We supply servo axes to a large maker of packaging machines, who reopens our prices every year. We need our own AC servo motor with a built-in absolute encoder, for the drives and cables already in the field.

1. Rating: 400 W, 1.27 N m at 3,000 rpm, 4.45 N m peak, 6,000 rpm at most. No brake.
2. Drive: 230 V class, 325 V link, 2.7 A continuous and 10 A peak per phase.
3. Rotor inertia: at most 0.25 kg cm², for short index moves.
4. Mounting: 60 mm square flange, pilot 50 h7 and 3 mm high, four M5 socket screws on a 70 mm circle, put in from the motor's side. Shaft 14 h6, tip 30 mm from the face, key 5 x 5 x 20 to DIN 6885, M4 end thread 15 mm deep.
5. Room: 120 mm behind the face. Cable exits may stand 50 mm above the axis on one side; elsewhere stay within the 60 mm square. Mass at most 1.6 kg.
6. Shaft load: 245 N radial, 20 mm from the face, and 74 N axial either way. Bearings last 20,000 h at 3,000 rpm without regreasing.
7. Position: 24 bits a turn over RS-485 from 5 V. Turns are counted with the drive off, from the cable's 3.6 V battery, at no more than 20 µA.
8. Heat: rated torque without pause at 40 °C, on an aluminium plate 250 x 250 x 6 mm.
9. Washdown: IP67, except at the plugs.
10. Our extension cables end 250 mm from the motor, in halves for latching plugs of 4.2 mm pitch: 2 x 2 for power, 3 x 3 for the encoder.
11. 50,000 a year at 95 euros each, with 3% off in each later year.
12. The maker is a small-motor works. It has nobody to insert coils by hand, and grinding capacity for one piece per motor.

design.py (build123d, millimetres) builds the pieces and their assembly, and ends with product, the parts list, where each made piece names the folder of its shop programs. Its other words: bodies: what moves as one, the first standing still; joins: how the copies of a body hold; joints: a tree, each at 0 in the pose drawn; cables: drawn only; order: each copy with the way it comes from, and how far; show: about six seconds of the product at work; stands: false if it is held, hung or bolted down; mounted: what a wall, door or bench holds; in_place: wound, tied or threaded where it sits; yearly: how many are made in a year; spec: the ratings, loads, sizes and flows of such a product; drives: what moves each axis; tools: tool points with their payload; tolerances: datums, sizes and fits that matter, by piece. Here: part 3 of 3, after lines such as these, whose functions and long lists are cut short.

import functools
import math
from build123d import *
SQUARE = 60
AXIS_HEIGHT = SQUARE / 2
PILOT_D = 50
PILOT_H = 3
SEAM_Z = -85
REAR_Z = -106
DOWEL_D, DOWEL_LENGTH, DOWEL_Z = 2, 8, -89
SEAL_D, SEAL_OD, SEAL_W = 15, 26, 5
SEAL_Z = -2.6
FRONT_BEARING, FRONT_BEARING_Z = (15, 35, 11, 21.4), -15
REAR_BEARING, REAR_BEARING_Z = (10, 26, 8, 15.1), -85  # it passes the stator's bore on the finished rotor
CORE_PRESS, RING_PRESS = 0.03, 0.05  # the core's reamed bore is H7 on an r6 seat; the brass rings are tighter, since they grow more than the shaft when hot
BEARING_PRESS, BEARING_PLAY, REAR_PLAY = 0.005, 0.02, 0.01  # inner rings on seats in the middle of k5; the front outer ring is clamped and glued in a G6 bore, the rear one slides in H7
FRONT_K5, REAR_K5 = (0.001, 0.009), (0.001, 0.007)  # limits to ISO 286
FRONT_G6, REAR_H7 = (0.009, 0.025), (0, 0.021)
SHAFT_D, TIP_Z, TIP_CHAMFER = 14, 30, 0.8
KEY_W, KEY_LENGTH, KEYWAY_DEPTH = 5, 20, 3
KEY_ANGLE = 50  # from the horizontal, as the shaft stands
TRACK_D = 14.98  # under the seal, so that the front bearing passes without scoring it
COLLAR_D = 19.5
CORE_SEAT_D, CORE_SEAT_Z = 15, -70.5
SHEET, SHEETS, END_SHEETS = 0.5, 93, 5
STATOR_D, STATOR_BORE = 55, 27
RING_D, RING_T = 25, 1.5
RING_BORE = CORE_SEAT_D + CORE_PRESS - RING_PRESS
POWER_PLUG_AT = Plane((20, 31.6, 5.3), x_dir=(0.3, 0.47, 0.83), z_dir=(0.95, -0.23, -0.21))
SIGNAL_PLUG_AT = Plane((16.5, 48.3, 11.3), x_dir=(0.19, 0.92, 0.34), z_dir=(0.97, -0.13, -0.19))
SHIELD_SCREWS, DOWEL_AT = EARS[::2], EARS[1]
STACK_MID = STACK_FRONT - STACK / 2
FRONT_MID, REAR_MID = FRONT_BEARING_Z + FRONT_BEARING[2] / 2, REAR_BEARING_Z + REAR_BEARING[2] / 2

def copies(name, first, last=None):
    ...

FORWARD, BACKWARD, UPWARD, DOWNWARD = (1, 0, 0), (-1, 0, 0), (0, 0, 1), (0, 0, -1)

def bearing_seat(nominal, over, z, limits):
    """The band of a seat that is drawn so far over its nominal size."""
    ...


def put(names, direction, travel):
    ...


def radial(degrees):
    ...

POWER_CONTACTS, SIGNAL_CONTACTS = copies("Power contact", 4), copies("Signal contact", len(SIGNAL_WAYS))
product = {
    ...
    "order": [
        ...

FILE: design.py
        {"group": "shield", "steps": [{"put": ["Rear shield-1"]}, put("Housing O-ring-1", FORWARD, 8), put("Cover O-ring-1", BACKWARD, 6), put("Wave washer-1", FORWARD, 12),
                                      put(copies("Encoder dowel", 2), BACKWARD, 8)]},
        {"group": "lamp", "steps": [{"put": ["Lamp board-1"]}, put("Encoder lamp-1", BACKWARD, 5), put(copies("Lamp pin", 2), BACKWARD, 5)]},
        {"group": "disc", "steps": [{"put": ["Encoder hub-1"]}, put("Code disc-1", FORWARD, 8), put("Counter magnet-1", FORWARD, 8)]},
        {"group": "reader", "steps": [{"put": ["Encoder board-1"]}, put("Optical sensor-1", FORWARD, 5), put("Reticle-1", FORWARD, 5),
                                      put(["Board socket-1", "Lamp socket-1", *copies("Turn latch", 2), "Turn counter-1"], FORWARD, 5)]},
        {"group": "power plug", "steps": [{"put": ["Power plug-1"]}, put(POWER_CONTACTS, tuple(-POWER_PLUG_AT.z_dir), 22)]},
        {"group": "encoder plug", "steps": [{"put": ["Encoder plug-1"]}, put(SIGNAL_CONTACTS, tuple(-SIGNAL_PLUG_AT.z_dir), 22), put("Plug boot-1", tuple(-SIGNAL_PLUG_AT.z_dir), 8)]},
        {"put": ["Housing-1"]},
        put("Stator pin-1", UPWARD, 6),
        put("@stator", BACKWARD, 72),  # the groove of its first tooth runs on the pin
        put("Bore liner-1", BACKWARD, 20),
        put("Dowel-1", BACKWARD, 10),
        put("Earth lug-1", UPWARD, 6),
        put("Earth screw-1", UPWARD, 8),
        put("Power gasket-1", UPWARD, 12),  # with the power lead in it; the phase cores are soldered flat on the board, in full view through the open rear
        put("Power ferrule-1", UPWARD, 12),  # crimped on the lead before
        put("Power block-1", UPWARD, 15),
        put(copies("Block screw", 2), UPWARD, 18),
        put("@rotor", FORWARD, 100),
        put("@front plate", FORWARD, 40),
        put(copies("Plate screw", 3), FORWARD, 10),
        put("@shield", BACKWARD, 22),
        put(copies("Shield screw", 2), BACKWARD, 10),
        put("Encoder body-1", BACKWARD, 15),
        put(copies("Encoder screw", 2), BACKWARD, 15),
        put("@lamp", BACKWARD, 12),
        put("@disc", BACKWARD, 12),
        put("Hub screw-1", BACKWARD, 12),
        put("@reader", BACKWARD, 8),
        put(copies("Board screw", 4), BACKWARD, 10),  # then it is run against a reference encoder, and the error left by 0.02 of run-out is written to its memory
        put("Rear cover-1", BACKWARD, 22),
        put(copies("Cover screw", 4), BACKWARD, 32),
        put("Board plug-1", UPWARD, 20),  # straight down through the port, on the lead that carries gasket and ferrule
        put("Encoder gasket-1", UPWARD, 12),
        put("Encoder ferrule-1", UPWARD, 12),
        put("Encoder block-1", UPWARD, 15),
        put(copies("Block screw", 3, 4), UPWARD, 18),
        put("Key-1", radial(KEY_ANGLE), 6),
        put("Hot-surface sign-1", UPWARD, 10),
        put("@power plug", FORWARD, 30),
        put("@encoder plug", UPWARD, 30),
    ],
    "show": [{"move": {"shaft": 90}, "seconds": 0.6}, {"move": {"shaft": 180}, "seconds": 0.6}, {"move": {"shaft": 270}, "seconds": 0.6},
             {"move": {"shaft": -90}, "seconds": 1.2}, {"move": {"shaft": 1440}, "seconds": 3, "steady": True}],
    "tools": [{"on": "Shaft-1", "at": [TIP_Z - KEY_LENGTH / 2, 0, AXIS_HEIGHT], "payload_kg": 25}],
    # 230 V is the class of the drive, not a mains supply; IP67 holds for the body, not for the plugs
    "spec": {"size": [TIP_Z - REAR_Z, None, None], "grams": 1400, "volts": 230, "watts": 400, "ip": 67,
             "mates": [["Housing-1", "PCD 70"], ["Shaft-1", "M4"]],
             "loads": [{"on": "Shaft-1", "newtons": 245, "way": DOWNWARD, "at": [TIP_Z - KEY_LENGTH / 2, 0, AXIS_HEIGHT]},
                       {"on": "Shaft-1", "newtons": 74, "way": BACKWARD, "at": [TIP_Z, 0, AXIS_HEIGHT]}, {"joint": "shaft", "newton_metres": 4.45}]},
    # the seat of core and rings is 15 r6
    "tolerances": {"Shaft": {"datums": [[COLLAR_D / 2 - 1, 0, FRONT_BEARING_Z], [(CORE_SEAT_D + CORE_PRESS) / 2, 0, STACK_MID]],
                             "features": [{"at": [(CORE_SEAT_D + CORE_PRESS) / 2, 0, STACK_MID], "size": [-0.007, 0.004]},
                                          {"at": [-SHAFT_D / 2, 0, TIP_Z - KEY_LENGTH / 2], "size": "h6"},
                                          {"at": [TRACK_D / 2, 0, SEAL_Z + SEAL_W / 2], "size": "h8", "ra": 0.4},
                                          bearing_seat(FRONT_BEARING[0], BEARING_PRESS, FRONT_MID, FRONT_K5), bearing_seat(REAR_BEARING[0], BEARING_PRESS, REAR_MID, REAR_K5)]},
                   "Housing": {"datums": [[0, 1 - SQUARE / 2, SEAM_Z], [STATOR_D / 2, 0, STACK_MID], [*DOWEL_AT, SEAM_Z + DOWEL_D]],
                               "features": [{"at": [PILOT_D / 2, 0, PILOT_H / 2], "size": "h7"}, bearing_seat(FRONT_BEARING[1], BEARING_PLAY, FRONT_MID, FRONT_G6)]},
                   "Rear shield": {"features": [bearing_seat(REAR_BEARING[1], REAR_PLAY, REAR_MID, REAR_H7)]},
                   "Rotor lamination": {"features": [{"at": [CORE_SEAT_D / 2, 0, SHEET / 2], "size": "H7"}]},
                   "Balancing ring": {"features": [{"at": [RING_BORE / 2, 0, RING_T / 2], "size": "H7"}]}},
    "stands": False,
    "mounted": ["Housing-1"],
}
